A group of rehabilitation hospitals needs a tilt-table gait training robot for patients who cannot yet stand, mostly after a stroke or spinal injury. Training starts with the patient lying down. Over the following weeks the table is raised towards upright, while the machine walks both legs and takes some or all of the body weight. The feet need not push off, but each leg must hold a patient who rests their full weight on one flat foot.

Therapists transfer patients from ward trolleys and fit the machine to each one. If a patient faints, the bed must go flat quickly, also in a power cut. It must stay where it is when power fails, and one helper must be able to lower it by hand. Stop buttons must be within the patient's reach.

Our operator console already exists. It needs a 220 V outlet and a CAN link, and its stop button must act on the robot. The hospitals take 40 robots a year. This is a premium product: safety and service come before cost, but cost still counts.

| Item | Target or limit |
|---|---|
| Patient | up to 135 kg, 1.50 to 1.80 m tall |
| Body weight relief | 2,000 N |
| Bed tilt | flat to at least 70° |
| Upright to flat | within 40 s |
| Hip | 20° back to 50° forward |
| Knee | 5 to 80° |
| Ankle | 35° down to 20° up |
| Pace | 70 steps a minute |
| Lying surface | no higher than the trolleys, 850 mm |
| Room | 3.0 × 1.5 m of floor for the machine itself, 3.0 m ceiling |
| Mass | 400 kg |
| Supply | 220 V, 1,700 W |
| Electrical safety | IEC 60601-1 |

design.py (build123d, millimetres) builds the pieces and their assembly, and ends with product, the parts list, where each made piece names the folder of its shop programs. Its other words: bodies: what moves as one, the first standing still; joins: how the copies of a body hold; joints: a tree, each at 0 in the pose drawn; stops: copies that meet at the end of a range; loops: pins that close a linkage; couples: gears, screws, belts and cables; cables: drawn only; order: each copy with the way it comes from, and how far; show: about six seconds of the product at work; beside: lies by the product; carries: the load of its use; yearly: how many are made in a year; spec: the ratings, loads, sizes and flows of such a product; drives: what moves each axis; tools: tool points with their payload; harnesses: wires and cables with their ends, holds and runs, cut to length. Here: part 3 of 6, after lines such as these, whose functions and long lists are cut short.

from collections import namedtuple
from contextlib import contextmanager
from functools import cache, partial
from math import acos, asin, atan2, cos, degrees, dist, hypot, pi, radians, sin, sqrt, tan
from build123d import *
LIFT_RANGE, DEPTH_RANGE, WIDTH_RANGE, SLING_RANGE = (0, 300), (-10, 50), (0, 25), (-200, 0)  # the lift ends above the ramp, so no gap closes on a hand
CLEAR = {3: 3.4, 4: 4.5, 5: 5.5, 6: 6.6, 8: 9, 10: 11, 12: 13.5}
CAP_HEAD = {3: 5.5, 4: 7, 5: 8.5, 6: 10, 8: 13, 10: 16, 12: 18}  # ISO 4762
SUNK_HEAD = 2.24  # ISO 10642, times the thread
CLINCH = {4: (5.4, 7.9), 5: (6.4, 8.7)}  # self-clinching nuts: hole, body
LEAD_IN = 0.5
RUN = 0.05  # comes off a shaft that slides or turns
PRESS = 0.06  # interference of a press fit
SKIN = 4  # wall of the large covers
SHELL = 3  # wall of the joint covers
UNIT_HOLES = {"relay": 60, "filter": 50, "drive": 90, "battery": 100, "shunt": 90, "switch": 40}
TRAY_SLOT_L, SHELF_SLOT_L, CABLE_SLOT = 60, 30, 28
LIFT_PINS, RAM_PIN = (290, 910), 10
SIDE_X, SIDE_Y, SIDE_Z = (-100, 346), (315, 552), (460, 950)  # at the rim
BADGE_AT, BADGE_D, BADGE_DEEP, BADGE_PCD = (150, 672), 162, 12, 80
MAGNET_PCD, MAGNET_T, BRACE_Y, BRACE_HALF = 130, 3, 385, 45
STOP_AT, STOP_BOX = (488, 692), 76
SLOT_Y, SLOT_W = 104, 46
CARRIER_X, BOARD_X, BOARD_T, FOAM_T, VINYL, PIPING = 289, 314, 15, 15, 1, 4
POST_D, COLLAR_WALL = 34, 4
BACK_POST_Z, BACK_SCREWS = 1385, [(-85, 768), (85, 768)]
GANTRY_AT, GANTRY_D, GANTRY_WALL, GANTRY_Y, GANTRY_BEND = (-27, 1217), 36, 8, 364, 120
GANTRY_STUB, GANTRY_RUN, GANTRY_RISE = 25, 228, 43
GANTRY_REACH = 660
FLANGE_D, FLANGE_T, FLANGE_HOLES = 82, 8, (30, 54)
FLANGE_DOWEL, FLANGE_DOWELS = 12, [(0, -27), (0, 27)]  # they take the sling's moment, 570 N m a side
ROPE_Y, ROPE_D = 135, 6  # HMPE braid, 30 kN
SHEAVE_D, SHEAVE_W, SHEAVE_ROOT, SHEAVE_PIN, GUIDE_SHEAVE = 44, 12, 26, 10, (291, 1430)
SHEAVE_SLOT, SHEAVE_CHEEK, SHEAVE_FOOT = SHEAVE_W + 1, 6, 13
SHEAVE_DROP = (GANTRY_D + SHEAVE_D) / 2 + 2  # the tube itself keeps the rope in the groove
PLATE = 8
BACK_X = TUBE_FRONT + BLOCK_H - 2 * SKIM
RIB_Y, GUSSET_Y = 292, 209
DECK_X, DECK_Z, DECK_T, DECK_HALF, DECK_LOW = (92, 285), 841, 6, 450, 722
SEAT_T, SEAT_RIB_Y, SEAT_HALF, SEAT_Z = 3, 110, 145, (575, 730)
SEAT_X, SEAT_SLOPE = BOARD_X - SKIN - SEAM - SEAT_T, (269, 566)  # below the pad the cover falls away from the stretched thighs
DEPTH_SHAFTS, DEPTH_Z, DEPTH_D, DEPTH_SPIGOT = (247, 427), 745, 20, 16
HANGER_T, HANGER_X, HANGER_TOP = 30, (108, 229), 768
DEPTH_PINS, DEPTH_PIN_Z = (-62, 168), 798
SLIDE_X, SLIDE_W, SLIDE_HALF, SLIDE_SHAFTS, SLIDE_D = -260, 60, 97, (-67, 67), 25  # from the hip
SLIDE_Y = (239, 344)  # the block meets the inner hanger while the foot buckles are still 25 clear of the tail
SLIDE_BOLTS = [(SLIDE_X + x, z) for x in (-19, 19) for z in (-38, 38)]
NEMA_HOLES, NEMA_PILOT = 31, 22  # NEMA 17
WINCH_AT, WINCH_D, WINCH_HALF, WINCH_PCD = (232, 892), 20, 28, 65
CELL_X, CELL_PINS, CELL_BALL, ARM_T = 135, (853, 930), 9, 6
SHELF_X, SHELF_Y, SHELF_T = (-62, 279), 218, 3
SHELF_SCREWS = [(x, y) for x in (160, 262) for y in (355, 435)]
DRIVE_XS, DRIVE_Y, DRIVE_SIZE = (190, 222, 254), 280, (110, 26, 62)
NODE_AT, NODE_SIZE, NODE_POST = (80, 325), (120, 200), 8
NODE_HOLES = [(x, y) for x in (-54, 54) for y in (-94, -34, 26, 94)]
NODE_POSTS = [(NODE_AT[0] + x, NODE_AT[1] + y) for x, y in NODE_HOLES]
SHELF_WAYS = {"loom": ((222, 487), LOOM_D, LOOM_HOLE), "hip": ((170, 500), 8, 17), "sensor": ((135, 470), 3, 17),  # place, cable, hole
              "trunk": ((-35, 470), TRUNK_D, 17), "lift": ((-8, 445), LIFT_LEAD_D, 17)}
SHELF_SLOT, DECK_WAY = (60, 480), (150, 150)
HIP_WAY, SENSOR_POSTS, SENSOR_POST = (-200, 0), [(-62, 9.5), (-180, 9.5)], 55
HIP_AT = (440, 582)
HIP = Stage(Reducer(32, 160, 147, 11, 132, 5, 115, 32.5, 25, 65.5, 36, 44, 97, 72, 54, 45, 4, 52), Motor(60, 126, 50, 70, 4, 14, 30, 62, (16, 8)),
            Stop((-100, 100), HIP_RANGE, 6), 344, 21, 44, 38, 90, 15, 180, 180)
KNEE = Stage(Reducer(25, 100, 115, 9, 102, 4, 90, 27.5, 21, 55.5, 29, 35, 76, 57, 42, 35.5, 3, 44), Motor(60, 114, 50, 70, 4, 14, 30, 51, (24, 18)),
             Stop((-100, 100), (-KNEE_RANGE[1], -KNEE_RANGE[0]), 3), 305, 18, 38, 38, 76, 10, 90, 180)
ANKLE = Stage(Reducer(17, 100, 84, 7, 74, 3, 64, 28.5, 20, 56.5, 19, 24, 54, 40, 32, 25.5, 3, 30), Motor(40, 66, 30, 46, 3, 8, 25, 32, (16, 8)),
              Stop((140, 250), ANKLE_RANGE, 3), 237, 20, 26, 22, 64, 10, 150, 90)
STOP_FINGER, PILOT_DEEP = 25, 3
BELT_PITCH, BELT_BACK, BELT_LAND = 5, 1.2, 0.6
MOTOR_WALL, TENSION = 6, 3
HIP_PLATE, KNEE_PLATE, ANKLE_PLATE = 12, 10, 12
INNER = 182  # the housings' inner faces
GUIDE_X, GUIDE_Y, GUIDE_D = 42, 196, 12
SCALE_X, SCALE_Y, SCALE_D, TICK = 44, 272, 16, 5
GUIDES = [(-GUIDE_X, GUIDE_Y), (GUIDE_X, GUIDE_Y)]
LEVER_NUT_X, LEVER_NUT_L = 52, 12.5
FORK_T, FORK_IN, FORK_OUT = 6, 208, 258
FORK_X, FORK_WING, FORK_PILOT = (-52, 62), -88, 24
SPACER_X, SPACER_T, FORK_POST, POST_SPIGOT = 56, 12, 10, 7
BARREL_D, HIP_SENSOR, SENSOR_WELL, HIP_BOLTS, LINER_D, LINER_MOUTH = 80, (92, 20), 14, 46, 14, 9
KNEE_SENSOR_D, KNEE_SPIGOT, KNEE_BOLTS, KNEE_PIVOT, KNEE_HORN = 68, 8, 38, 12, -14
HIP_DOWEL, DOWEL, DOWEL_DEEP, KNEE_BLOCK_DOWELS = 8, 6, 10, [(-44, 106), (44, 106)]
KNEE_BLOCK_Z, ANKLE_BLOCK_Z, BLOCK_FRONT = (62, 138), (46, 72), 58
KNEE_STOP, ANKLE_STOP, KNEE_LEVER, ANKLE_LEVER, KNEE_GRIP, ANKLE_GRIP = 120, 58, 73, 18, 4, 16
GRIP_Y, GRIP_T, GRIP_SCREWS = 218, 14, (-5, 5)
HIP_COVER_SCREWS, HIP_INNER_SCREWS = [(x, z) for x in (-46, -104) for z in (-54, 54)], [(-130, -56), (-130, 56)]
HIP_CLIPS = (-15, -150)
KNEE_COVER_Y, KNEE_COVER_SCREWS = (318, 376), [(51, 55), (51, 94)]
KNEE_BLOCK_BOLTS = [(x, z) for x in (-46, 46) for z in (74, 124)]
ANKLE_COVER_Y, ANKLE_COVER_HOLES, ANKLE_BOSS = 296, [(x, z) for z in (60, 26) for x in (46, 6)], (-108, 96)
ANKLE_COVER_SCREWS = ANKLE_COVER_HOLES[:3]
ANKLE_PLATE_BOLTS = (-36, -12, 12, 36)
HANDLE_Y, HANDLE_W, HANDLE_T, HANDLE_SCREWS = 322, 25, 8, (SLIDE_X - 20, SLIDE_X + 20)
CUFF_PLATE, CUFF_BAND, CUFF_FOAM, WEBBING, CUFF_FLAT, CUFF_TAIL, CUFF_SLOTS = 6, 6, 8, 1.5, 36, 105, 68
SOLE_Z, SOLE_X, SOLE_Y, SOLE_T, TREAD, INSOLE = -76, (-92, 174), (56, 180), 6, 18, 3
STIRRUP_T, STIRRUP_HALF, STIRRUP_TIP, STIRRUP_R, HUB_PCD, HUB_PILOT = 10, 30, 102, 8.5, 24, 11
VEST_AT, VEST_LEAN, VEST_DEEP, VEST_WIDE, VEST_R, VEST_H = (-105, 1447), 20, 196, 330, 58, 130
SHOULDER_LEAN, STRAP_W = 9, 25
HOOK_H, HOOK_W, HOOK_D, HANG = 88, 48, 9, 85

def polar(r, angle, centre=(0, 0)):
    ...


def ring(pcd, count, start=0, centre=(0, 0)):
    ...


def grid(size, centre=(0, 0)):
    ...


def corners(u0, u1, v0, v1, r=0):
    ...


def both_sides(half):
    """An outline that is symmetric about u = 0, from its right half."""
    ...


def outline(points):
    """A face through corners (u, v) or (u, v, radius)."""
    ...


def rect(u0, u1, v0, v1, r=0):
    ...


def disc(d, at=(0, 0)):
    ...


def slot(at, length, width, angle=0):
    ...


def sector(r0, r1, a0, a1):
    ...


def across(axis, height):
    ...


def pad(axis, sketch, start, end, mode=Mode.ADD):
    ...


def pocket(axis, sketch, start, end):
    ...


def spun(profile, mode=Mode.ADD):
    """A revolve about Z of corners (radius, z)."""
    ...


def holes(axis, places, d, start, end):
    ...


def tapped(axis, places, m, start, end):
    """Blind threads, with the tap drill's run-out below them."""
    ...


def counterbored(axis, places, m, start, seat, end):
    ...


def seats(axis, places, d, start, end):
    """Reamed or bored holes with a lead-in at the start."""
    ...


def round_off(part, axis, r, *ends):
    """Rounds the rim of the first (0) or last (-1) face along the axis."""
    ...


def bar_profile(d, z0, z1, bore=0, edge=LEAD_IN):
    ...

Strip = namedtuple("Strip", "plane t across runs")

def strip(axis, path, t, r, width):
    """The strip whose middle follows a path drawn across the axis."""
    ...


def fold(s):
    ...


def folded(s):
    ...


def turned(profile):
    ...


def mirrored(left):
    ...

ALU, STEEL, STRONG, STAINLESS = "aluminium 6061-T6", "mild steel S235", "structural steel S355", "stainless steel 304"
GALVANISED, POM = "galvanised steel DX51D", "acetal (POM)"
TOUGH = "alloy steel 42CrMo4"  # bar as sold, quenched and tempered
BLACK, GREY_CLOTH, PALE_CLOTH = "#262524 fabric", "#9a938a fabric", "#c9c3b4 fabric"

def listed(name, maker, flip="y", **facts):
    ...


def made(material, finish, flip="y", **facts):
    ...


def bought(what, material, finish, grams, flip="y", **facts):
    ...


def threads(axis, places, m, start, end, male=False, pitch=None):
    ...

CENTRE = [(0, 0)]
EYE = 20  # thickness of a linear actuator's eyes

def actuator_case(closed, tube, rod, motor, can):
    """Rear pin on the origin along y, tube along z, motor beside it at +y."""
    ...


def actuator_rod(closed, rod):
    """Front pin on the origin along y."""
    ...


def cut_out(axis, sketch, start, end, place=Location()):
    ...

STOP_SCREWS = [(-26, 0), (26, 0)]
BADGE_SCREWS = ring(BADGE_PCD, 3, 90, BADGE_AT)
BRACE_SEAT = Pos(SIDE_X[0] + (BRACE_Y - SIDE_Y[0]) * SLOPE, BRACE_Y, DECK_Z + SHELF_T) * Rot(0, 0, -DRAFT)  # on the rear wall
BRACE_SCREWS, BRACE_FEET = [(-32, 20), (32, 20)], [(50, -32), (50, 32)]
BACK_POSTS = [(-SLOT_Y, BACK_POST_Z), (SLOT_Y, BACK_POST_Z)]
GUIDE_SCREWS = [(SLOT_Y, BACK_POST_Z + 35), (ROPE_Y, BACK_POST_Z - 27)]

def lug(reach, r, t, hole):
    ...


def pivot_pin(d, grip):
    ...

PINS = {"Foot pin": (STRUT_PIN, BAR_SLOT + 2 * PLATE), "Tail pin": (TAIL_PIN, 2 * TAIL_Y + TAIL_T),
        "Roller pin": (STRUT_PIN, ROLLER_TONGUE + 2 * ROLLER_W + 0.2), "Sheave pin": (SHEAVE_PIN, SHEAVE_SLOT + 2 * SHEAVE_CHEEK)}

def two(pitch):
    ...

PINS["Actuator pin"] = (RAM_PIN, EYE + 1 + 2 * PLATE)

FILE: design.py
DECK = strip("Y", [(DECK_X[0] + DECK_T / 2, DECK_LOW), (DECK_X[0] + DECK_T / 2, DECK_Z - DECK_T / 2),
                   (DECK_X[1] - DECK_T / 2, DECK_Z - DECK_T / 2), (DECK_X[1] - DECK_T / 2, DECK_LOW)], DECK_T, 8, (-DECK_HALF, DECK_HALF))
DEPTH_Y = RIB_Y + PLATE / 2 + EYE / 2


@made(STEEL, "black paint")
def make_deck():
    with BuildPart() as p:
        fold(DECK)
        pocket("X", [rect(-98, 98, 700, 800, 8)] + [slot((s * (DEPTH_Y + 7), DEPTH_PIN_Z), 14, 35) for s in (-1, 1)], DECK_X[0], DECK_X[0] + DECK_T)
        pocket("X", [slot((s * sum(DEPTH_SHAFTS) / 2, 775), 64, 56) for s in (-1, 1)], DECK_X[1] - DECK_T, DECK_X[1])
        shafts = both_sides([(y, DEPTH_Z) for y in DEPTH_SHAFTS])
        holes("X", shafts, DEPTH_SPIGOT, *DECK_X)
        seats("X", shafts, DEPTH_D, DECK_X[1], DECK_X[1] - DECK_T)
        holes("X", BACK_SCREWS, CLEAR[8], DECK_X[1] - DECK_T, DECK_X[1])
        holes("Z", [(x, s * y) for s in (-1, 1) for x, y in SHELF_SCREWS], 5, DECK_Z - DECK_T, DECK_Z)
        holes("Z", [(x, s * y) for s in (-1, 1) for x, y in DRIVE_SCREWS], 11, DECK_Z - DECK_T, DECK_Z)
        holes("Z", [(DECK_WAY[0], s * DECK_WAY[1]) for s in (-1, 1)], 17, DECK_Z - DECK_T, DECK_Z)
    return p.part


@made(STEEL, "black paint")
def make_seat_rib():
    rear, front, top, ease = DECK_X[0] + DECK_T + 1, DECK_X[1] - DECK_T, DECK_Z - DECK_T, 10
    with BuildPart() as p:
        pad("Y", outline([(rear, 795), (200, 775, 40), (SEAT_X - 18, SEAT_Z[0] + 5, 5), (SEAT_X, SEAT_Z[0] + 5), (SEAT_X, DECK_LOW), (front, DECK_LOW),
                          (front, top - ease), (front - ease, top), (rear + ease, top), (rear, top - ease)]), -SEAT_T / 2, SEAT_T / 2)
    return p.part


@made(STEEL, "black paint")
def make_seat_plate():  # carries the pelvis behind the chest cover
    with BuildPart() as p:
        pad("X", rect(-SEAT_HALF, SEAT_HALF, *SEAT_Z, 12), SEAT_X, SEAT_X + SEAT_T)
    return p.part


LIFT_ACTUATOR = "electric linear actuator 24 V, 6000 N, 5 mm/s, stroke 300, 620 closed, self-locking, with end switches and potentiometer"
LIFT_CLOSED = LIFT_PINS[1] - LIFT_PINS[0] + LIFT_RANGE[0]


@bought(LIFT_ACTUATOR, "aluminium and zinc", "aluminium", 1830)
def make_lift_actuator():
    return actuator_case(LIFT_CLOSED, 38, 25, 44, 92)


@bought(LIFT_ACTUATOR, "stainless steel", "chrome", 1100)
def make_lift_rod():
    return actuator_rod(LIFT_CLOSED, 25)


DEPTH_ACTUATOR = "electric linear actuator 24 V, 1500 N, 6 mm/s, stroke 60, self-locking, with end switches and potentiometer"
DEPTH_CLOSED = DEPTH_PINS[1] - DEPTH_PINS[0] + DEPTH_RANGE[0]


@bought(DEPTH_ACTUATOR, "aluminium and zinc", "aluminium", 780, "x")
def make_leg_lift_actuator():
    return actuator_case(DEPTH_CLOSED, 32, 22, 38, 70)


@bought(DEPTH_ACTUATOR, "stainless steel", "chrome", 190)
def make_leg_lift_rod():
    return actuator_rod(DEPTH_CLOSED, 22)


@made(ALU, "aluminium")
def make_pad_post():
    length, r, neck = BOARD_X - SHEAVE_FOOT - BACK_X - PLATE, POST_D / 2, POST_D / 2 - COLLAR_WALL - 0.1
    with BuildPart() as p:
        spun([(0, 0), (r - 1, 0), (r, 1), (r, 135), (r - 1.5, 137), (r - 1.5, 148), (neck, 150), (neck, length - 1), (neck - 1, length), (0, length)])
        tapped("Z", CENTRE, 8, 0, 18)
        tapped("Z", CENTRE, 8, length, length - 18)
    return p.part


@made(ALU, "aluminium")
def make_post_collar():
    return turned(corners(POST_D / 2 - COLLAR_WALL, POST_D / 2, 0, 60 - SHEAVE_FOOT))


@bought("tee nut M8 x 13, flange 22", "steel", "zinc steel", 8, threads=threads("Z", CENTRE, 8, 0, -12))
def make_tee_nut():
    return turned([(4, -12), (5.5, -12), (5.5, 0), (11, 0), (11, 1.5), (4, 1.5)])


# ---------------------------------------------------------------- hip slides

@made("steel C45", "chrome")
def make_leg_lift_shaft():  # its shoulder is drawn against the deck's rear flange; the other end floats in the front flange's bore
    spigot, length = (DEPTH_SPIGOT - RUN) / 2, DECK_X[1] - DECK_X[0] - DECK_T + 2
    with BuildPart() as p:
        spun([(0, 1 - DECK_T), (spigot - LEAD_IN, 1 - DECK_T), (spigot, 1 - DECK_T + LEAD_IN), (spigot, 0), *bar_profile(DEPTH_D - RUN, 0, length)[1:]])
        tapped("Z", CENTRE, 6, 1 - DECK_T, 15)
    return p.part


END_WASHER = 3.5  # low enough to pass the lower cover


@bought("countersunk shaft end washer 25 x 3.5 for M6", "steel", "blackened steel", 11)
def make_end_washer():
    seat, bore = SUNK_HEAD * 6 / 2, CLEAR[6] / 2
    return turned([(bore, 0), (12.5, 0), (12.5, END_WASHER - 1), (11.5, END_WASHER), (seat, END_WASHER), (bore, END_WASHER - seat + bore)])


@made("steel C45", "chrome")
def make_width_shaft():
    return turned(bar_profile(SLIDE_D - RUN, 0, DEPTH_SHAFTS[1] - DEPTH_SHAFTS[0] + HANGER_T, edge=1))


SLIDE_AT = (HIP_AT[0] + SLIDE_X, HIP_AT[1])
YOKE_SCREWS = (128, 208)


@made(ALU, "aluminium")
def make_slide_hanger():
    (x, z), half, w, neck = SLIDE_AT, HANGER_T / 2, SLIDE_W / 2, 2 * DEPTH_Z - HANGER_TOP
    with BuildPart() as p:
        pad("Y", outline([(x - w, z - 92, 10), (x + w, z - 92, 10), (x + w, neck - 30, 20), (HANGER_X[1], neck), (HANGER_X[1], HANGER_TOP),
                          (HANGER_X[0], HANGER_TOP), (HANGER_X[0], neck), (x - w, neck - 50, 20)]), -half, half)
        seats("Y", [(x, z + dz) for dz in SLIDE_SHAFTS], SLIDE_D, half, -half)
        holes("Y", [SLIDE_AT], NEMA_PILOT + 0.1, -half, half)
        holes("Y", grid((NEMA_HOLES, NEMA_HOLES), SLIDE_AT), CLEAR[3], -half, half)
        for side in (-1, 1):
            holes("Y", grid((NEMA_HOLES, NEMA_HOLES), SLIDE_AT), 6.5, side * half, side * 5)
        seats("X", [(0, DEPTH_Z)], DEPTH_D + 3, HANGER_X[1], HANGER_X[0])
        holes("X", [(0, z + dz) for dz in SLIDE_SHAFTS], 8, x, x + w)
        tapped("Z", [(u, 0) for u in YOKE_SCREWS], 6, HANGER_TOP, HANGER_TOP - 8)
    return p.part


YOKE_T = 10


@made(ALU, "aluminium", "x")
def make_slide_yoke():
    face, half = DEPTH_Y - EYE / 2, (YOKE_SCREWS[1] - YOKE_SCREWS[0]) / 2
    with BuildPart() as p:
        pad("Z", rect(-half - 10, half + 10, DEPTH_SHAFTS[0] - 15, DEPTH_SHAFTS[1] + 15, 6), 0, YOKE_T)
        pad("Z", rect(-18, 18, face - 16, face, 3), YOKE_T, DEPTH_PIN_Z - HANGER_TOP + 12)
        holes("Z", [(x, y) for x in (-half, half) for y in DEPTH_SHAFTS], CLEAR[6], 0, YOKE_T)
        holes("Y", [(0, DEPTH_PIN_Z - HANGER_TOP)], 8, face - 16, face)
    return p.part


@made(ALU, "aluminium", "x")
def make_hip_slide():
    with BuildPart() as p:
        pad("Y", rect(-SLIDE_W / 2, SLIDE_W / 2, -SLIDE_HALF, SLIDE_HALF, 4), *SLIDE_Y)
        seats("Y", [(0, z) for z in SLIDE_SHAFTS], SLIDE_D + 3, SLIDE_Y[1], SLIDE_Y[0])
        holes("Y", CENTRE, 10.5, *SLIDE_Y)
        holes("X", [(y, z) for y in (SLIDE_Y[0] + 15, SLIDE_Y[0] + 42) for z in (-32, 32)], 22, -SLIDE_W / 2, SLIDE_W / 2)
        tapped("Y", ring(16, 4, 45), 3, SLIDE_Y[0], SLIDE_Y[0] + 8)
        tapped("Y", [(x - SLIDE_X, z) for x, z in SLIDE_BOLTS], 10, SLIDE_Y[1], SLIDE_Y[1] - 20)
        tapped("Z", [(x - SLIDE_X, HANDLE_Y) for x in HANDLE_SCREWS], 6, SLIDE_HALF, SLIDE_HALF - 13.6)
    return p.part


STEPPER = "lead screw stepper motor 17 x 48, 1.5 A, Tr8 x 2, 150 long, self-locking, with multi-turn absolute encoder"


@bought(STEPPER, "steel and aluminium", "black paint", 400, threads=threads("Z", grid((NEMA_HOLES, NEMA_HOLES)), 3, 0, -6))
def make_width_motor():
    with BuildPart() as p:
        pad("Z", rect(-21, 21, -21, 21, 5), -48, 0)
        pad("Z", disc(36), -64, -48)
        pad("Z", disc(NEMA_PILOT), 0, 2)
        holes("Z", CENTRE, 8.1, -30, 2)
        holes("Z", grid((NEMA_HOLES, NEMA_HOLES)), 3, -6, 0)
    return p.part


@bought(STEPPER, "stainless steel", "stainless steel", 55)
def make_width_screw():
    return turned(bar_profile(8, -30, 150))


@bought(STEPPER, "brass", "brass", 14)
def make_width_nut():
    with BuildPart() as p:
        spun([(4.03, -3.5), (11, -3.5), (11, 0), (5.1, 0), (5.1, 11.5), (4.03, 11.5)])
        holes("Z", ring(16, 4, 45), 3.5, -3.5, 0)
    return p.part


# ---------------------------------------------------------------- shelves, boards and stop buttons

SHELF_Z = DECK_Z + SHELF_T
SHELF_END = SIDE_Y[1] - BADGE_DEEP - SKIN
SHELF = strip("X", [(SHELF_Y, SHELF_Z - SHELF_T / 2), (SHELF_END - SHELF_T / 2, SHELF_Z - SHELF_T / 2), (SHELF_END - SHELF_T / 2, 635)], SHELF_T, SHELF_T, SHELF_X)
DRIVE_SCREWS = [(x, DRIVE_Y + y) for x in DRIVE_XS for y, _ in two(UNIT_HOLES["drive"])]


@made(GALVANISED, "zinc steel")
def make_shelf_left():
    with BuildPart() as p:
        fold(SHELF)
        pocket("Z", rect(-100, 14, 200, 304, 4), DECK_Z, SHELF_Z)
        pocket("Y", [rect(-100, 98, 600, 800, 10), rect(202, 320, 600, 800, 10)], SHELF_END - SHELF_T, SHELF_END)
        pocket("Z", [rect(NODE_AT[0] - 40, NODE_AT[0] + 40, y, y + 75, 12) for y in (245, 335)], DECK_Z, SHELF_Z)  # lets air under the board
        holes("Y", BADGE_SCREWS, CLINCH[5][0], SHELF_END - SHELF_T, SHELF_END)
        holes("Z", SHELF_SCREWS, CLEAR[5], DECK_Z, SHELF_Z)
        holes("Z", DRIVE_SCREWS, CLEAR[4], DECK_Z, SHELF_Z)
        holes("Z", NODE_POSTS, 3, DECK_Z, SHELF_Z)
        add(cut_out("Z", [disc(5, at) for at in BRACE_FEET], -SHELF_T, 0, BRACE_SEAT), mode=Mode.SUBTRACT)
        for at, _, hole in SHELF_WAYS.values():
            holes("Z", [at], hole, DECK_Z, SHELF_Z)
        pocket("Z", slot(SHELF_SLOT, SHELF_SLOT_L, CABLE_SLOT), DECK_Z, SHELF_Z)
    return p.part


@made(GALVANISED, "zinc steel")
def make_shelf_right():
    return mirrored(make_shelf_left())


BRACE_X = SKIN + 0.02 + SHELF_T / 2
BRACE = strip("Y", [(60, SHELF_T / 2), (BRACE_X, SHELF_T / 2), (BRACE_X, 32)], SHELF_T, SHELF_T, (-BRACE_HALF, BRACE_HALF))


@made(GALVANISED, "zinc steel")
def make_housing_brace():
    with BuildPart() as p:
        fold(BRACE)
        holes("Z", BRACE_FEET, CLEAR[6], 0, SHELF_T)
        holes("X", BRACE_SCREWS, CLINCH[5][0], 0, 10)
    return p.part


@made("FR4", "green plastic", "x")
def make_node_board():
    with BuildPart() as p:
        pad("Z", rect(-NODE_SIZE[0] / 2, NODE_SIZE[0] / 2, -NODE_SIZE[1] / 2, NODE_SIZE[1] / 2), 0, 1.6)
        holes("Z", NODE_HOLES, 3.2, 0, 1.6)
    return p.part


PALM_SWITCH = "emergency stop palm switch 76 x 76, 80 mm head, 2 NC"


@bought(PALM_SWITCH, "PC", "#3a3a38 plastic", 150, threads=threads("Z", STOP_SCREWS, 4, 0, 8))
def make_stop_box():
    with BuildPart() as p:
        pad("Z", rect(-STOP_BOX / 2, STOP_BOX / 2, -STOP_BOX / 2, STOP_BOX / 2, 5), 0, 30)
        holes("Z", STOP_SCREWS, 4, 0, 8)
        for side in (-1, 1):
            holes("Y", [(0, 15)], 20, side * STOP_BOX / 2, side * (STOP_BOX / 2 - 1))
    return p.part


@bought(PALM_SWITCH, "PC", "#f2c230 plastic", 60)
def make_stop_lid():
    with BuildPart() as p:
        pad("Z", rect(-STOP_BOX / 2, STOP_BOX / 2, -STOP_BOX / 2, STOP_BOX / 2, 5), 30, 39)
        round_off(p, "Z", 2, -1)
        pad("Z", disc(STOP_BOX - 5), 39, 48)
        holes("Z", grid((62, 62)), 6, 36, 39)
    return p.part


@bought(PALM_SWITCH, "PC", "#e0452a plastic", 70)
def make_stop_head():
    with BuildPart() as p:
        with BuildSketch(Plane.XZ):
            with BuildLine():
                Polyline((0, 82), (0, 48), (40, 48), (40, 56))
                ThreePointArc((40, 56), (27, 74), (5, 82))
                Line((5, 82), (0, 82))
            make_face()
        revolve(axis=Axis.Z)
        holes("Z", CENTRE, 10, 80, 83)
    return p.part


# ---------------------------------------------------------------- weight relief

WINCH = "worm gear motor 24 V 80 W, 8 rpm, 40 N m, hollow shaft 20, self-locking, with geared end switches and a multi-turn potentiometer, 10 turns"
WINCH_BOLTS, HUB_PIN = ring(WINCH_PCD, 4, 45), 40
ARM_Y, CELL_Y = WINCH_HALF + ARM_T / 2, WINCH_HALF + ARM_T + CELL_BALL / 2


@bought(WINCH, "aluminium and steel", "black paint", 2750, threads=threads("Y", WINCH_BOLTS, 6, WINCH_HALF, WINCH_HALF - 12))
def make_winch_motor():
    with BuildPart() as p:
        pad("Y", disc(88), -WINCH_HALF, WINCH_HALF)
        pad("X", disc(54, (0, 18)), -175, -20)
        pad("Y", rect(-72, -22, -16, 30, 4), -58, -20)  # end switches and potentiometer, geared to the hub
        holes("Y", CENTRE, 34.1, -WINCH_HALF, WINCH_HALF)
        holes("Y", WINCH_BOLTS, 6, WINCH_HALF, WINCH_HALF - 12)
    return p.part


@bought(WINCH, "steel", "bright steel", 350)
def make_winch_hub():
    with BuildPart() as p:
        spun(bar_profile(34, -WINCH_HALF, HUB_PIN + 9, WINCH_D))
        holes("X", [(0, HUB_PIN)], 6, -20, 20)
    return p.part


@made(STEEL, "zinc steel")
def make_torque_arm():
    (x, z), top = WINCH_AT, CELL_PINS[1] + 11
    with BuildPart() as p:
        pad("Y", outline([(x - 36, z - 36, 14), (x + 36, z - 36, 14), (x + 36, z + 36, 14), (CELL_X - 11, top, 10), (CELL_X - 11, top - 22, 10), (x - 36, z + 12, 10)]), -ARM_T / 2, ARM_T / 2)
        holes("Y", [WINCH_AT], 38, -ARM_T / 2, ARM_T / 2)
        holes("Y", ring(WINCH_PCD, 4, 45, WINCH_AT), CLEAR[6], -ARM_T / 2, ARM_T / 2)
        holes("Y", [(CELL_X, CELL_PINS[1])], 6, -ARM_T / 2, ARM_T / 2)
    return p.part


@made(STEEL, "black paint")
def make_cell_lug():
    return lug(CELL_PINS[0] - DECK_Z, 12, ARM_T, 6)


@bought("in-line tension and compression load cell 1 kN between two M6 rod ends, 77 centres, with amplifier", "stainless steel", "stainless steel", 110)
def make_load_cell():  # a link on two balls: the gearbox follows the shaft's bow, and the cell feels the torque alone
    half = (CELL_PINS[1] - CELL_PINS[0]) / 2
    eyes = [(0, -half), (0, half)]
    with BuildPart() as p:
        spun(bar_profile(19, -8.5, 8.5))
        pad("Z", disc(8.5), 9 - half, half - 9)
        pad("Y", [disc(20, at) for at in eyes], -3.4, 3.4)
        pad("Y", [disc(10, at) for at in eyes], -CELL_BALL / 2, CELL_BALL / 2)
        holes("Y", eyes, 6 + RUN, -CELL_BALL, CELL_BALL)
    return p.part


DRUM_PIN, CROSS_PIN = 26, 6
WINCH_PINS = (-ROPE_Y - DRUM_PIN, HUB_PIN, ROPE_Y + DRUM_PIN)


@made(TOUGH, "zinc steel")
def make_winch_shaft():
    half = GUSSET_Y + PLATE / 2
    with BuildPart() as p:
        spun(bar_profile(WINCH_D - RUN, -half, half, edge=1))
        holes("X", [(0, z) for z in WINCH_PINS], CROSS_PIN, -WINCH_D, WINCH_D)
    return p.part


@made(ALU, "aluminium")
def make_winch_drum():
    end = GUSSET_Y - PLATE / 2 - ROPE_Y - 0.5
    with BuildPart() as p:
        spun([(10, -16), (28, -16), (28, -12), (17, -12), (17, 12), (28, 12), (28, 16), (17, 16), (17, end - 1), (16, end), (10, end)])
        holes("Z", [(21, 0)], CLEAR[6], -16, -12)  # the rope is knotted behind this hole, and two turns stay on
        holes("X", [(0, DRUM_PIN)], CROSS_PIN, -20, 20)
    return p.part


GANTRY_KNEE = (GANTRY_AT[0] + GANTRY_RUN, GANTRY_AT[1])
GANTRY_TOP = polar(GANTRY_REACH, GANTRY_RISE, GANTRY_KNEE)
GANTRY_PATH = [(x, s * GANTRY_Y, z) for s in (-1, 1) for x, z in [(GANTRY_AT[0] - GANTRY_STUB, GANTRY_AT[1]), GANTRY_KNEE, GANTRY_TOP][::-s]]


@made(STRONG, "chrome")
def make_gantry_tube():
    with BuildPart() as p:
        with BuildLine() as path:
            FilletPolyline(*GANTRY_PATH, radius=GANTRY_BEND)
        with BuildSketch(Plane(GANTRY_PATH[0], z_dir=(1, 0, 0))):
            Circle(GANTRY_D / 2)
            Circle(GANTRY_D / 2 - GANTRY_WALL, mode=Mode.SUBTRACT)
        sweep(path=path.line)
    return p.part


@made(STRONG, "chrome")
def make_gantry_flange():
    with BuildPart() as p:
        pad("Y", disc(FLANGE_D), -FLANGE_T / 2, FLANGE_T / 2)
        holes("Y", grid(FLANGE_HOLES), CLEAR[8], -FLANGE_T / 2, FLANGE_T / 2)
        holes("Y", FLANGE_DOWELS, FLANGE_DOWEL, -FLANGE_T / 2, FLANGE_T / 2)
    return p.part


@bought("ribbed tube plug for 36 x 8 tube", "LDPE", "chrome", 5)
def make_tube_plug():  # as fitted; free, its ribs are 1 mm larger than the bore
    tip, root = (GANTRY_D + PRESS) / 2 - GANTRY_WALL, GANTRY_D / 2 - GANTRY_WALL - 1.2
    ribs = [q for z in (-12, -9, -6, -3) for q in ((root, z), (tip, z), (tip, z + 0.9), (root, z + 0.9))]
    return turned([(0, 2.5), (root - 1.4, 2.5), (root - 1.4, -14), (root, -14), *ribs, (root, 0), (18, 0), (18, 4, 3), (0, 4)])


@made(STRONG, "chrome")
def make_sheave_lug():  # one on each side of a sheave
    r, half = SHEAVE_D / 2 + 3, SHEAVE_CHEEK / 2
    with BuildPart() as p:
        pad("Y", outline([(10 - SHEAVE_DROP, -19), (-10, -r, 10), (r, -r, r), (r, r, r), (-10, r, 10), (10 - SHEAVE_DROP, 19)]), -half, half)
        holes("Y", [(-SHEAVE_DROP, 0)], GANTRY_D, -half, half)
        holes("Y", CENTRE, SHEAVE_PIN, -half, half)
    return p.part


@bought("rope sheave 44 x 12 for 6 mm rope, deep groove, plain bearing bore 10, working load 5 kN", "aluminium", "black anodised aluminium", 35)
def make_sheave():
    r, root, half, bore = SHEAVE_D / 2, SHEAVE_ROOT / 2, SHEAVE_W / 2, SHEAVE_PIN / 2 + 0.02
    side = [(root, 2.9, 3.2), (r, 5), (r, half), (9, half), (9, half + 0.3), (bore, half + 0.3)]
    return turned([(q[0], -q[1], *q[2:]) for q in side[::-1]] + side)


@made(TOUGH, "zinc steel")
def make_sheave_pin():
    return pivot_pin(*PINS["Sheave pin"])


@made(ALU, "black anodised aluminium")
def make_sheave_block_left():  # closed round sheave and rope; it stands on the pad post and carries the board
    (x, z), seat = GUIDE_SHEAVE, BOARD_X - SHEAVE_FOOT
    keeper, half = x - SHEAVE_D / 2 - 1, SHEAVE_SLOT / 2 + SHEAVE_CHEEK
    with BuildPart() as p:
        pad("X", rect(SLOT_Y - 19, ROPE_Y + half, BACK_POST_Z - 39, z + 12, 4), seat, BOARD_X)
        pad("X", rect(ROPE_Y - half, ROPE_Y + half, z - 36, z + 12, 4), keeper - 5, seat)
        pocket("X", rect(ROPE_Y - SHEAVE_SLOT / 2, ROPE_Y + SHEAVE_SLOT / 2, z - 30, z + 30, 6.2), keeper, BOARD_X)
        holes("Z", [(x - 17, ROPE_Y)], 11, z - 36, z - 20)
        seats("Y", [GUIDE_SHEAVE], SHEAVE_PIN, ROPE_Y + half, ROPE_Y - half)
        counterbored("X", BACK_POSTS[1:], 8, BOARD_X, BOARD_X - 8.5, seat)
        holes("X", GUIDE_SCREWS, CLEAR[8], seat, BOARD_X)
    return p.part


@made(ALU, "black anodised aluminium")
def make_sheave_block_right():
    return mirrored(make_sheave_block_left())


# ---------------------------------------------------------------- sling

def loop_runs(deep, wide, r, gap):
    """Round a rounded rectangle from the middle of its front."""
    end = wide / 2 - r - gap / 2
    return [end, (90, r), deep - 2 * r, (90, r), wide - 2 * r, (90, r), deep - 2 * r, (90, r), end]


def eye_runs(length, lap):
    """Out to a buckle's bar, round it, and back onto itself for a box-stitched lap."""
    jog, r = 30, 4
    slant = (BUCKLE_T - STITCH - (2 * r + WEBBING) * (1 - cos(radians(jog)))) / sin(radians(jog))
    return [length, (180, BUCKLE_T / 2), 6, (jog, r), slant, (-jog, r), lap]


# The vest is sewn in three sizes, for girths of 720 to 1280; this is the middle one, 880 to 1080
BUCKLE_BAR, BUCKLE_T, STITCH = 36, 4, 0.1  # the last lies between the layers of a lap
VEST_FRONT = VEST_DEEP / 2 + WEBBING
VEST = Strip(Plane((VEST_FRONT, 45, 0), (0, 1, 0), (-1, 0, 0)), WEBBING, (-VEST_H / 2, VEST_H / 2), loop_runs(VEST_DEEP, VEST_WIDE, VEST_R, 90))
CHEST_PAD = Strip(Plane((VEST_FRONT + 2 * WEBBING + STITCH + 10, 62, 0), (0, 1, 0), (-1, 0, 0)), 10, (-92, 92),
                  [VEST_WIDE / 2 - VEST_R - 62 - WEBBING, (90, VEST_R + 2 * WEBBING), 66])
STRAP_X = VEST_FRONT + WEBBING / 2
STRAP_APEX = (16, 432)
EYE_HALF = (HOOK_D + WEBBING) / 2
STRAP_EYE = [(STRAP_APEX[0] + x, STRAP_APEX[1] + z, r) for x, z, r in both_sides([(1.5, -36, 8), (EYE_HALF + 1, -12, 8), (EYE_HALF + 1, EYE_HALF, HOOK_D / 2)])]
SHOULDER_STRAP = strip("Y", [(STRAP_X, 0), (STRAP_X, 120), *STRAP_EYE, (-STRAP_X, 90), (-STRAP_X, 0)], WEBBING, 40, (-STRAP_W / 2, STRAP_W / 2))
TAB_X, CAM_Z, CAM_BAR = VEST_FRONT - WEBBING, -128, 12
CAM_X, REEVE = TAB_X - WEBBING - BUCKLE_T / 2, (BUCKLE_T + WEBBING) / 2
GROIN_TAB = Strip(Plane((TAB_X, 0, -5), (0, 0, -1), (-1, 0, 0)), WEBBING, (-22, 22), eye_runs(-5 - CAM_Z - CAM_BAR, 70))
# From the vest's back, between the legs, up through the cam buckle and out as a free tail
GROIN_X, GROIN_TOP, GROIN_KNEE, CROTCH = CAM_X - REEVE - 1, CAM_Z - CAM_BAR + REEVE, -170, (20, -400)
GROIN_STRAP = strip("Y", [(2 * WEBBING - STRAP_X, 5), (2 * WEBBING - STRAP_X, -130, 120), (-60, -370, 45), (*CROTCH, 45), (GROIN_X, GROIN_KNEE, 60), (GROIN_X, GROIN_TOP, BUCKLE_T / 2),
                          (2 * CAM_X - GROIN_X, GROIN_TOP, BUCKLE_T / 2), (2 * CAM_X - GROIN_X, CAM_Z - 34), (STRAP_X + 8, CAM_Z - 70), (STRAP_X - 8, CAM_Z - 150)], WEBBING, 40, (-22, 22))
GROIN_PAD = Plane((GROIN_X, 0, GROIN_KNEE), (CROTCH[0] - GROIN_X, 0, CROTCH[1] - GROIN_KNEE), (GROIN_KNEE - CROTCH[1], 0, CROTCH[0] - GROIN_X)).offset(WEBBING / 2).location
# A loop whose ends overlap by 65 and are box-stitched
HANGER = Strip(Plane((-HOOK_D / 2 - WEBBING, 0, HANG - 10), (0, 0, -1), (1, 0, 0)), WEBBING, (-10, 10),
               [HANG - 10, (180, HOOK_D / 2), HANG, (90, HOOK_D / 2), WEBBING + STITCH, (90, HOOK_D / 2), HANG - 10])
CHEST_SEAM = 80
CHEST_TAB = Strip(Plane((0, -CHEST_SEAM, 0), (0, 1, 0), (1, 0, 0)), WEBBING, (-17, 17), eye_runs(CHEST_SEAM - BUCKLE_BAR + 5, 60))
CHEST_STRAP = Strip(Plane((0, CHEST_SEAM, 0), (0, -1, 0), (1, 0, 0)), WEBBING, (-17, 17),  # reeved through the buckle's ladder lock, with a free tail
                    [CHEST_SEAM - BUCKLE_BAR + 5, (180, BUCKLE_T / 2), 7, (-25, 6), 18, (25, 12), 44, (55, 70), 10])


@made("fabric", GREY_CLOTH)
def make_vest():
    return folded(VEST)


@made("foam", GREY_CLOTH, "z")
def make_chest_pad():
    with BuildPart() as p:
        fold(CHEST_PAD)
        fillet(p.edges().filter_by(Axis.X).group_by(Axis.Y)[0] + p.edges().filter_by(Axis.Y).group_by(Axis.X)[0], 40)
    return p.part


@made("fabric", PALE_CLOTH, flexible=True)
def make_shoulder_strap():
    return folded(SHOULDER_STRAP)


@made("fabric", PALE_CLOTH, flexible=True)
def make_groin_strap():
    return folded(GROIN_STRAP)


@made("fabric", PALE_CLOTH, flexible=True)
def make_groin_tab():
    return folded(GROIN_TAB)


@made("foam", GREY_CLOTH)
def make_groin_pad():
    with BuildPart() as p:
        pad("Z", outline([(20, -33, 8), (185, -24, 8), (185, 24, 8), (20, 33, 8)]), 0, 6)
    return p.part


@made("fabric", PALE_CLOTH, flexible=True)
def make_chest_strap():
    return folded(CHEST_STRAP)


@made("fabric", PALE_CLOTH, flexible=True)
def make_chest_tab():
    return folded(CHEST_TAB)


@bought("cam buckle for 45 mm webbing, 5 kN", "aluminium", "black paint", 35)
def make_cam_buckle():
    face = BUCKLE_T / 2 + 1 + WEBBING
    with BuildPart() as p:
        pad("Y", rect(-5, 9, -18, 18, 3), -26, 26)
        pocket("Z", rect(-5, face, -23, 23), -18, 18)
        pad("Y", [disc(BUCKLE_T, (0, CAM_BAR)), slot((0, -CAM_BAR), 2, BUCKLE_T)], -23, 23)
        pocket("X", rect(-21, 21, -8, -3, 1), face, 9)
    return p.part


BUCKLE = "push-button safety buckle with ladder lock for 38 mm webbing, 5 kN"
BUCKLE_BUTTON = rect(-18, 8, -24, -12, 3)


@bought(BUCKLE, "PA6 and steel", "black plastic", 70)
def make_buckle():
    with BuildPart() as p:
        pad("X", rect(-28, 28, -22, 22, 7), 0, 13)
        round_off(p, "X", 3, -1)
        pad("X", rect(-BUCKLE_BAR, BUCKLE_BAR, -21, 21, 3), 0, BUCKLE_T)
        pocket("X", [rect(y - 2.5, y + 2.5, -18, 18) for y in (-28.5, 28.5)], 0, 13)
        pocket("X", BUCKLE_BUTTON, 7, 13)
    return p.part


@bought(BUCKLE, "PA6", "#d5382a plastic", 5)
def make_buckle_button():
    with BuildPart() as p:
        pad("X", BUCKLE_BUTTON, 7, 14)
    return p.part


@made("fabric", "#c2362a fabric", flexible=True)
def make_hanging_strap():
    return folded(HANGER)


@bought("strap adjuster with rope terminal, 20 mm, 5 kN", "aluminium", "black paint", 45)
def make_strap_adjuster():
    with BuildPart() as p:
        pad("Z", rect(-11, 11, -17, 17, 4), -34, 12)
        round_off(p, "Z", 3, -1)
        pocket("Z", rect(-8, 8, -11, 11), -34, 7)
        pad("Y", disc(HOOK_D), -11, 11)
    return p.part


@bought("screw-gate carabiner 97 x 57, 22 kN", "aluminium", "#35a3b5 paint", 65, "x")
def make_carabiner():
    half, drop = HOOK_W / 2, HOOK_W / 2 * tan(radians(SHOULDER_LEAN))
    with BuildPart() as p:
        with BuildLine(Plane.YZ) as path:
            FilletPolyline((-half, 32), (-half, drop), (half, -drop), (half, HOOK_H), (-half, HOOK_H), (-half, 60), radius=10)
        sweep(across("Z", 32) * disc(HOOK_D, (0, -half)), path.line)
        pad("Z", disc(HOOK_D + 5, (0, -half)), 32, 60)
    return p.part


# ---------------------------------------------------------------- joint drives
# Motor, toothed belt, strain wave reducer. Reducer, pulleys and motor lie along z, the output looking up.

def pitch_radius(teeth):
    return teeth * BELT_PITCH / (2 * pi)


def centres(s):
    big, small, c = pitch_radius(s.big), pitch_radius(s.small), 100
    for _ in range(8):
        lean = asin((big - small) / c)
        c = (s.belt * BELT_PITCH - big * (pi + 2 * lean) - small * (pi - 2 * lean)) / (2 * cos(lean))
    return c


def motor_at(s):
    return polar(centres(s), s.heading)


def motor_turn(s):
    return s.heading + (s.outlet - s.heading) % 90


def input_end(s):
    return s.reducer.length - s.reducer.out - 1


def output_face(s):
    return s.seat - s.reducer.out - s.stop.cam


def belt_start(s):
    return s.reducer.depth + 2.5


def reducer_housing(r):
    with BuildPart() as p:
        spun([(r.shaft / 2 + 0.05, -r.depth), (r.body / 2 - 0.8, -r.depth), (r.body / 2 - 0.01, 0.8 - r.depth), (r.body / 2 - 0.01, 0), (r.od / 2, 0), (r.od / 2, r.flange),
              (r.body / 2, r.flange), (r.body / 2, r.out - 1), (r.out_d / 2 + 0.05, r.out - 1), (r.out_d / 2 + 0.05, 2), (r.shaft / 2 + 0.05, 2)])
        holes("Z", ring(r.pcd, 12), r.m + 0.5, 0, r.flange)
    return p.part


def reducer_output(r):
    with BuildPart() as p:
        spun(bar_profile(r.out_d, 2.05, r.out, r.shaft + 0.9))
        holes("Z", CENTRE, r.pilot, r.out, r.out - PILOT_DEEP)
        holes("Z", ring(r.out_pcd, 12), r.m, r.out, r.out - 2 * r.m)
    return p.part


def reducer_input(r):
    low = r.out + 1 - r.length
    with BuildPart() as p:
        spun([(r.bore / 2, low), (r.in_d / 2, low), (r.in_d / 2, -r.depth - 0.4), (r.shaft / 2, -r.depth - 0.4), (r.shaft / 2, r.out + 1), (r.bore / 2, r.out + 1)])
        holes("Z", ring(r.in_pcd, 6), r.in_m, low, low + 1.5 * r.in_m)
    return p.part


def toothed(teeth, width, phase):
    """A flanged HTD 5M rim for a belt from z = 0 to its width."""
    r = pitch_radius(teeth) - BELT_LAND
    pad("Z", disc(2 * r), -0.5, width + 0.5)
    holes("Z", ring(2 * r - 1, teeth, phase), 3.4, -0.5, width + 0.5)
    pad("Z", disc(2 * r + 5), -1.5, -0.5)
    pad("Z", disc(2 * r + 5), width + 0.5, width + 1.5)


def big_pulley(s):
    with BuildPart() as p:
        toothed(s.big, s.width, 0)
        holes("Z", CENTRE, s.reducer.in_d + 0.02, -1.5, input_end(s) - belt_start(s))
        holes("Z", CENTRE, s.reducer.bore, -1.5, s.width + 1.5)
        holes("Z", ring(s.reducer.in_pcd, 6), CLEAR[s.reducer.in_m], 0, s.width + 1.5)
    return p.part

def key_section(m, play=0):
    half = (2.5 if m.shaft > 10 else 1.5) + play
    return rect(0, m.shaft / 2 + (2 if m.shaft > 10 else 1.2) + play, -half, half)


def small_pulley(s):
    with BuildPart() as p:
        toothed(s.small, s.width, 0)
        holes("Z", CENTRE, s.motor.shaft + 0.02, -1.5, s.width + 1.5)
        pocket("Z", key_section(s.motor, 0.02), -1.5, s.width + 1.5)
        holes("X", [(0, s.width / 2)], 4, 0, 40)
    return p.part


def timing_belt(s):
    big, small, c = pitch_radius(s.big), pitch_radius(s.small), centres(s)
    lean = asin((big - small) / c)
    wrap, run = big * (pi / 2 + lean), c * cos(lean)

    def spot(along, out):  # from the far side of the big pulley, over the top
        side, along = (1, along) if along <= s.belt * BELT_PITCH / 2 else (-1, s.belt * BELT_PITCH - along)
        if along < wrap:
            x, y = polar(big + out, 180 - degrees(along / big))
        elif along < wrap + run:
            x, y = polar(along - wrap, -degrees(lean), polar(big + out, 90 - degrees(lean)))
        else:
            x, y = polar(small + out, 90 - degrees(lean + (along - wrap - run) / small), (c, 0))
        return x, side * y

    tooth = [(-1.4, -BELT_LAND), (-0.7, -BELT_LAND - 1.8), (0.7, -BELT_LAND - 1.8), (1.4, -BELT_LAND)]
    a, b = spot(wrap, BELT_BACK), spot(wrap + run, BELT_BACK)
    with BuildPart() as p:
        with BuildSketch():
            with BuildLine():
                Line(a, b)
                ThreePointArc(b, (c + small + BELT_BACK, 0), (b[0], -b[1]))
                Line((b[0], -b[1]), (a[0], -a[1]))
                ThreePointArc((a[0], -a[1]), (-big - BELT_BACK, 0), a)
            make_face()
            add(Face(Wire.make_polygon([spot(k * BELT_PITCH + u, h) for k in range(s.belt) for u, h in tooth])), mode=Mode.SUBTRACT)
        extrude(amount=s.width)
    return p.part


def servo_case(m):
    half = m.side / 2
    with BuildPart() as p:
        pad("Z", rect(-half, half, -half, half, 4), -8, 0)
        pad("Z", rect(-half, half, -half, half, m.side / 5), 16 - m.length, -8)
        pad("Z", rect(2 - half, half - 2, 2 - half, half - 2, m.side / 5), -m.length, -8)  # encoder cap
        pad("Z", disc(m.pilot - 0.02), 0, 3)
        pad("X", rect(-8, 8, -m.box - m.box_size[0] / 2, -m.box + m.box_size[0] / 2, 2), 0, half + m.box_size[1])  # lead outlet or socket
        holes("Z", CENTRE, m.shaft + 0.1, -20, 3)
        holes("Z", ring(m.pcd, 4, 45), m.m, -8, 0)
    return p.part


def servo_shaft(m):
    with BuildPart() as p:
        spun(bar_profile(m.shaft, -20, m.reach))
        pad("Z", key_section(m), 9, m.reach - 1)
    return p.part


def list_drive(joint, s, torque, watts, grams):
    r, m = s.reducer, s.motor
    gear = f"strain wave reducer, high-torque hollow unit {r.size}, {r.ratio} to 1, {torque} N m, bore {r.bore}"
    servo = f"servo motor 48 V {watts} W, 3000 rpm rated, 4500 rpm top, {m.side} flange, {m.length} long, absolute encoder" + (", brake" if watts > 100 else "")
    low = -input_end(s)
    listed(f"{joint} reducer", partial(reducer_housing, r), bought=gear, material="alloy steel", finish="grey steel", grams=grams[0])
    listed(f"{joint} output", partial(reducer_output, r), bought=gear, material="bearing steel", finish="bright steel", grams=grams[1],
           threads=threads("Z", ring(r.out_pcd, 12), r.m, r.out, r.out - 2 * r.m))
    listed(f"{joint} input", partial(reducer_input, r), bought=gear, material="alloy steel", finish="bright steel", grams=grams[2],
           threads=threads("Z", ring(r.in_pcd, 6), r.in_m, low, low + 1.5 * r.in_m))
    listed(f"{joint} motor", partial(servo_case, m), bought=servo, material="steel and aluminium", finish="black paint", grams=grams[3],
           threads=threads("Z", ring(m.pcd, 4, 45), m.m, 0, -8))
    listed(f"{joint} rotor", partial(servo_shaft, m), bought=servo, material="steel", finish="bright steel", grams=grams[4])
    listed(f"{joint} wheel", partial(big_pulley, s), bought=f"timing pulley HTD 5M, {s.big} teeth, {s.width} mm belt, flange bore {r.in_d}", material="aluminium", finish="aluminium")
    listed(f"{joint} pulley", partial(small_pulley, s), bought=f"timing pulley HTD 5M, {s.small} teeth, {s.width} mm belt, bore {m.shaft}, keyway", material="aluminium",
           finish="aluminium", threads=threads("X", [(0, s.width / 2)], 4, m.shaft / 2, pitch_radius(s.small) - 3))
    listed(f"{joint} belt", partial(timing_belt, s), bought=f"timing belt HTD 5M, {s.width} wide, endless, {s.belt * BELT_PITCH} long", material="rubber CR", finish="black rubber")


list_drive("Hip", HIP, 178, 400, (3060, 900, 400, 1640, 60))
list_drive("Knee", KNEE, 87, 400, (1428, 420, 200, 1440, 60))
list_drive("Ankle", ANKLE, 31, 100, (680, 200, 120, 482, 18))


def motor_land(s, margin, r):
    """The corners round the motor's flange, which slides to tension the belt."""
    half = s.motor.side / 2 + margin
    return [(*polar(v, motor_turn(s) + 90, polar(u, motor_turn(s), motor_at(s))), r) for u, v, _ in corners(-half - TENSION / 2, half + TENSION / 2, -half, half)]


def drive_seat(s, thickness):
    """Cuts the reducer's seat and the motor's slotted pocket into a joint plate."""
    r, m, at = s.reducer, s.motor, motor_at(s)
    floor = s.seat + s.sunk
    seats("Y", CENTRE, r.body, s.seat, floor + MOTOR_WALL)
    holes("Y", ring(r.pcd, 12), r.m, s.seat, s.seat + thickness)
    pocket("Y", outline(motor_land(s, 1.5, 6.5)), s.seat, floor)
    pocket("Y", [slot(at, TENSION, m.pilot + 0.1, s.heading)] + [slot(q, TENSION, CLEAR[m.m], s.heading) for q in ring(m.pcd, 4, 45 + motor_turn(s), at)], floor, floor + MOTOR_WALL)


def motor_pad(s):
    pad("Y", outline(motor_land(s, 5, 10)), s.seat, s.seat + s.sunk + MOTOR_WALL)


# Hard stops: an arc on the reducer's flange, and a steel cam on its output whose two fingers meet the arc's ends at the ends of the joint's range.

def stop_height(s):
    return s.reducer.out - s.reducer.flange + s.stop.cam


def flange_screws(s, through_stop):
    start, end = s.stop.arc
    return [polar(s.reducer.pcd / 2, a) for a in range(0, 360, 30) if ((a - start) % 360 < end - start) == through_stop]


def stop_arc(s):
    r, half = s.reducer, stop_height(s) / 2
    with BuildPart() as p:
        pad("Z", sector(r.body / 2 + 0.1, r.od / 2, *s.stop.arc), -half, half)
        holes("Z", flange_screws(s, True), CLEAR[r.m], -half, half)
        if s is KNEE:  # the heads are sunk below the thigh's scale rod
            holes("Z", flange_screws(s, True), CAP_HEAD[r.m] + 0.5, half, half - r.m)
    return p.part


def stop_cam(s):
    r, half = s.reducer, s.stop.cam / 2
    first, last = s.stop.arc[1] - s.stop.travel[0], s.stop.arc[0] - s.stop.travel[1]
    with BuildPart() as p:
        with BuildSketch() as plan:
            Circle(r.body / 2 - 3)
            add([sector(r.shaft / 2, r.od / 2, a, a + STOP_FINGER) for a in (first, last - STOP_FINGER)])
            fillet([v for v in plan.vertices() if any(dist((v.X, v.Y), polar(r.body / 2 - 3, a)) < 0.01 for a in (first, first + STOP_FINGER, last - STOP_FINGER, last))], 2)
        extrude(amount=half, both=True)
        holes("Z", CENTRE, r.pilot + 0.2, -half, half)
        holes("Z", ring(r.out_pcd, 12), CLEAR[r.m], -half, half)
    return p.part


def pilot_ring(s):
    """Reaches through the cam, and centres the sensor or hub in the H7 recess of the reducer's output."""
    return turned(bar_profile(s.reducer.pilot - 0.02, -PILOT_DEEP, s.stop.cam + PILOT_DEEP - 0.3, s.reducer.shaft + 1, 0.3))


@made(ALU, "aluminium")
def make_hip_pilot():
    return pilot_ring(HIP)


@made(ALU, "aluminium")
def make_knee_pilot():
    return pilot_ring(KNEE)


@made(ALU, "aluminium")
def make_ankle_pilot():
    return pilot_ring(ANKLE)


@made("aluminium 7075-T6", "aluminium", "z")
def make_hip_stop():
    return stop_arc(HIP)


@made(STRONG, "zinc steel", "z")
def make_hip_cam():
    return stop_cam(HIP)


@made("aluminium 7075-T6", "aluminium")
def make_knee_stop():
    return stop_arc(KNEE)


@made(STRONG, "zinc steel", "z")
def make_knee_cam():
    return stop_cam(KNEE)


@made("aluminium 7075-T6", "aluminium", "z")
def make_ankle_stop():
    return stop_arc(ANKLE)


@made(STRONG, "zinc steel", "z")
def make_ankle_cam():
    return stop_cam(ANKLE)


@made(ALU, "black anodised aluminium", "z")
def make_hip_plate():
    rear, edge, face = SLIDE_X - SLIDE_W / 2, 75, HIP.seat + HIP_PLATE
    with BuildPart() as p:
        half = [(rear, SLIDE_HALF, 6), (-225, SLIDE_HALF, 10), (-195, edge, 20), (74, edge, 74)]
        pad("Y", outline([(x, -z, r) for x, z, r in half] + half[::-1]), HIP.seat, face)
        motor_pad(HIP)
        drive_seat(HIP, HIP_PLATE)
        holes("Y", [(SLIDE_X, z) for z in SLIDE_SHAFTS], SLIDE_D + 2, HIP.seat, face)
        holes("Y", [(SLIDE_X, 0)], 10.5, HIP.seat, face)
        counterbored("Y", SLIDE_BOLTS, 10, face, face - 4, HIP.seat)
        holes("Y", HIP_COVER_SCREWS + HIP_INNER_SCREWS + [(x, s * z) for x, z in SENSOR_POSTS for s in (-1, 1)], 4, HIP.seat, face)
        holes("Y", [HIP_WAY], 14, HIP.seat, face)
        for side in (-1, 1):
            tapped("Z", [(x, HIP.seat + HIP_PLATE / 2) for x in HIP_CLIPS], 4, side * edge, side * (edge - 6.5))
    return p.part


@made(ALU, "aluminium", "x")
def make_knee_plate():
    face = KNEE.seat + KNEE_PLATE
    with BuildPart() as p:
        pad("Y", outline(both_sides([(57.5, -57.5, 57), (57.5, KNEE_BLOCK_Z[1], 8)])), KNEE.seat, face)
        motor_pad(KNEE)
        drive_seat(KNEE, KNEE_PLATE)
        counterbored("Y", KNEE_BLOCK_BOLTS, 6, face, face - 6, KNEE.seat)
        holes("Y", KNEE_BLOCK_DOWELS, DOWEL, KNEE.seat, face)
        holes("Y", [(s * x, z) for x, z in KNEE_COVER_SCREWS for s in (-1, 1)], 4, KNEE.seat, face)
    return p.part


@made(ALU, "aluminium")
def make_ankle_plate_left():
    top, (*around, last) = ANKLE_BLOCK_Z[0], motor_land(ANKLE, 5, 10)
    with BuildPart() as p:
        pad("Y", outline([(-25, -44, 30), (44, -44, 42), (44, top), (around[0][0], top, 6.5), *around, (*last[:2], 20)]), ANKLE.seat, ANKLE.seat + ANKLE_PLATE)
        motor_pad(ANKLE)
        drive_seat(ANKLE, ANKLE_PLATE)
        tapped("Z", [(x, ANKLE.seat + ANKLE_PLATE / 2) for x in ANKLE_PLATE_BOLTS], 6, top, top - 11)
    return p.part


@made(ALU, "aluminium")
def make_ankle_plate_right():
    return mirrored(make_ankle_plate_left())


def lever_rib(front, half, low, top):
    """Thickens a block's front wall round the lever's steel insert."""
    flank = both_sides([(half, SCALE_X), (half, BLOCK_FRONT), (17, BLOCK_FRONT, 8.5), (9, front, 2)])
    pad("Z", outline([(x, SCALE_Y - y, *r) for y, x, *r in flank]), low, top)


def rod_guides(top, low, stop, lever, grip):
    """The three rod bores of a sliding block, with stop screws, clamping lever and grip."""
    seats("Z", GUIDES, GUIDE_D, top, low)
    seats("Z", [(SCALE_X, SCALE_Y)], SCALE_D, top, low)
    holes("Y", [(x, stop) for x, _ in GUIDES], 4, INNER, GUIDE_Y)
    holes("X", [(SCALE_Y, lever)], 12, SCALE_X, LEVER_NUT_X + LEVER_NUT_L)
    tapped("X", [(GRIP_Y, grip + z) for z in GRIP_SCREWS], 4, BLOCK_FRONT, BLOCK_FRONT - 10)


@made(ALU, "aluminium")
def make_knee_block_left():
    (low, top), inner = KNEE_BLOCK_Z, INNER + SHELL
    with BuildPart() as p:
        pad("Z", outline([(-61, inner, 4), (BLOCK_FRONT, inner, 2), (BLOCK_FRONT, KNEE.seat), (32, KNEE.seat), (32, FORK_IN - 1, 8.5), (-32, FORK_IN - 1, 8.5), (-32, KNEE.seat), (-61, KNEE.seat)]), low, top)
        pad("Z", rect(-18, 18, FORK_IN - 12, FORK_IN - 1, 2), KNEE_HORN, low)  # carries the inner pivot
        pad("Z", rect(37, BLOCK_FRONT, GRIP_Y - 8, GRIP_Y + 8, 2), KNEE_HORN, low)  # carries the grip
        pocket("Z", rect(-57, -20, 222, 286, 9), low, top)  # cable way
        lever_rib(LEVER_NUT_X + LEVER_NUT_L, 21, low, top)
        rod_guides(top, low, KNEE_STOP, KNEE_LEVER, KNEE_GRIP)
        tapped("Y", KNEE_BLOCK_BOLTS, 6, KNEE.seat, KNEE.seat - 14)
        seats("Y", KNEE_BLOCK_DOWELS, DOWEL, KNEE.seat, KNEE.seat - DOWEL_DEEP)
        seats("Y", CENTRE, KNEE_PIVOT + 2, FORK_IN - 12, FORK_IN - 1)
    return p.part


@made(ALU, "aluminium")
def make_knee_block_right():
    return mirrored(make_knee_block_left())


@made(ALU, "aluminium")
def make_ankle_block_left():
    (low, top), inner, outer = ANKLE_BLOCK_Z, INNER + SHELL, ANKLE_COVER_Y - SHELL
    with BuildPart() as p:
        pad("Z", outline([(-52, inner, 2), (BLOCK_FRONT, inner, 2), (BLOCK_FRONT, outer, 2), (-24, outer, 2), (-24, 258, 9), (-52, 258, 2)]), low, top)
        pad("Z", [rect(-52, -33, inner, 207, 2), rect(33, BLOCK_FRONT, inner, 226, 2), rect(33, BLOCK_FRONT, 2 * SCALE_Y - outer, outer, 2)], 4, low)
        lever_rib(BLOCK_FRONT + 2.5, 19, 4, low - 12)
        rod_guides(top, 4, ANKLE_STOP, ANKLE_LEVER, ANKLE_GRIP)
        counterbored("Z", [(x, ANKLE.seat + ANKLE_PLATE / 2) for x in ANKLE_PLATE_BOLTS], 6, top, top - 5, low)
        tapped("Y", ANKLE_COVER_SCREWS, 4, outer, outer - 8.5)
    return p.part


@made(ALU, "aluminium")
def make_ankle_block_right():
    return mirrored(make_ankle_block_left())


def dowels(pcd):
    """Three pins between the six screws of an output face carry its torque."""
    return ring(pcd, 3, 30)


def torque_sensor(r, d, length, pcd, m, pilot, well=0):
    with BuildPart() as p:
        spun([(0, 2), (r.shaft / 2, 2), (r.shaft / 2, PILOT_DEEP), (r.pilot / 2, PILOT_DEEP), (r.pilot / 2, 0), (d / 2, 0), (d / 2, length),
              (FORK_PILOT / 2 - 0.05, length), (FORK_PILOT / 2 - 0.05, length + pilot), (0, length + pilot)])
        if well:  # its lead comes out here
            holes("Z", CENTRE, 10, 0, well)
        holes("Z", ring(r.out_pcd, 12), CAP_HEAD[r.m] + 0.5, length, length - 12)
        holes("Z", ring(r.out_pcd, 12), CLEAR[r.m], 0, length)
        holes("Z", ring(pcd, 6), m, length, length - 14)
        holes("Z", dowels(pcd), m, length, length - DOWEL_DEEP)
    return p.part


KNEE_SENSOR_L = output_face(KNEE) - FORK_OUT
BARREL_END = output_face(HIP) - HIP_SENSOR[1]


@bought("flange torque sensor 500 N m with amplifier, 92 x 20", "steel", "blackened steel", 620, "x", threads=threads("Z", ring(HIP_BOLTS, 6), 8, HIP_SENSOR[1], HIP_SENSOR[1] - 14))
def make_hip_sensor():
    return torque_sensor(HIP.reducer, *HIP_SENSOR, HIP_BOLTS, 8, 2, SENSOR_WELL)


@bought("flange torque sensor 250 N m with amplifier, 68 x 23", "steel", "blackened steel", 400, "x", threads=threads("Z", ring(KNEE_BOLTS, 6), 6, KNEE_SENSOR_L, KNEE_SENSOR_L - 14))
def make_knee_sensor():
    return torque_sensor(KNEE.reducer, KNEE_SENSOR_D, KNEE_SENSOR_L, KNEE_BOLTS, 6, KNEE_SPIGOT)


@made(POM, "white plastic")
def make_cable_liner():  # the sensor's lead twists in it, clear of the reducer's fast shaft
    spigot = (10 + PRESS) / 2
    return turned([(3.5, 0), (4.5, 0), (spigot, 1), (spigot, 12), (LINER_D / 2, 12), (LINER_D / 2, 80), (6, 81), (LINER_MOUTH / 2, 81), (3.5, 80)])


ANKLE_HUB, HUB_SEAT, HUB_DOWELS = output_face(ANKLE) - SOLE_Y[1], 17, ring(HUB_PCD, 2)


@made(ALU, "aluminium")
def make_ankle_hub():
    r, pilot = ANKLE.reducer, HUB_PILOT / 2 - 0.05
    with BuildPart() as p:
        spun([(0, 0), (r.out_d / 2 - 0.5, 0), (r.out_d / 2, 0.5), (r.out_d / 2, ANKLE_HUB - 0.5), (r.out_d / 2 - 0.5, ANKLE_HUB), (pilot, ANKLE_HUB), (pilot, ANKLE_HUB + 2.5), (pilot - 0.5, ANKLE_HUB + 3), (0, ANKLE_HUB + 3)])
        holes("Z", CENTRE, r.pilot, 0, PILOT_DEEP)
        counterbored("Z", ring(r.out_pcd, 12), 3, ANKLE_HUB, HUB_SEAT, 0)
        holes("Z", HUB_DOWELS, DOWEL, ANKLE_HUB, ANKLE_HUB - DOWEL_DEEP)
        tapped("Z", ring(HUB_PCD, 4, 45), 6, ANKLE_HUB, ANKLE_HUB - 12)
    return p.part


# ---------------------------------------------------------------- thigh and shank

def spacer_screws(f):
    return [(SPACER_X, z) for z in (f.spacer[0] + 9, f.spacer[1] - 9)]


def socket_screws(f):
    return [(SCALE_X - 14, z) for z in (f.socket + 9, f.top - 9)]
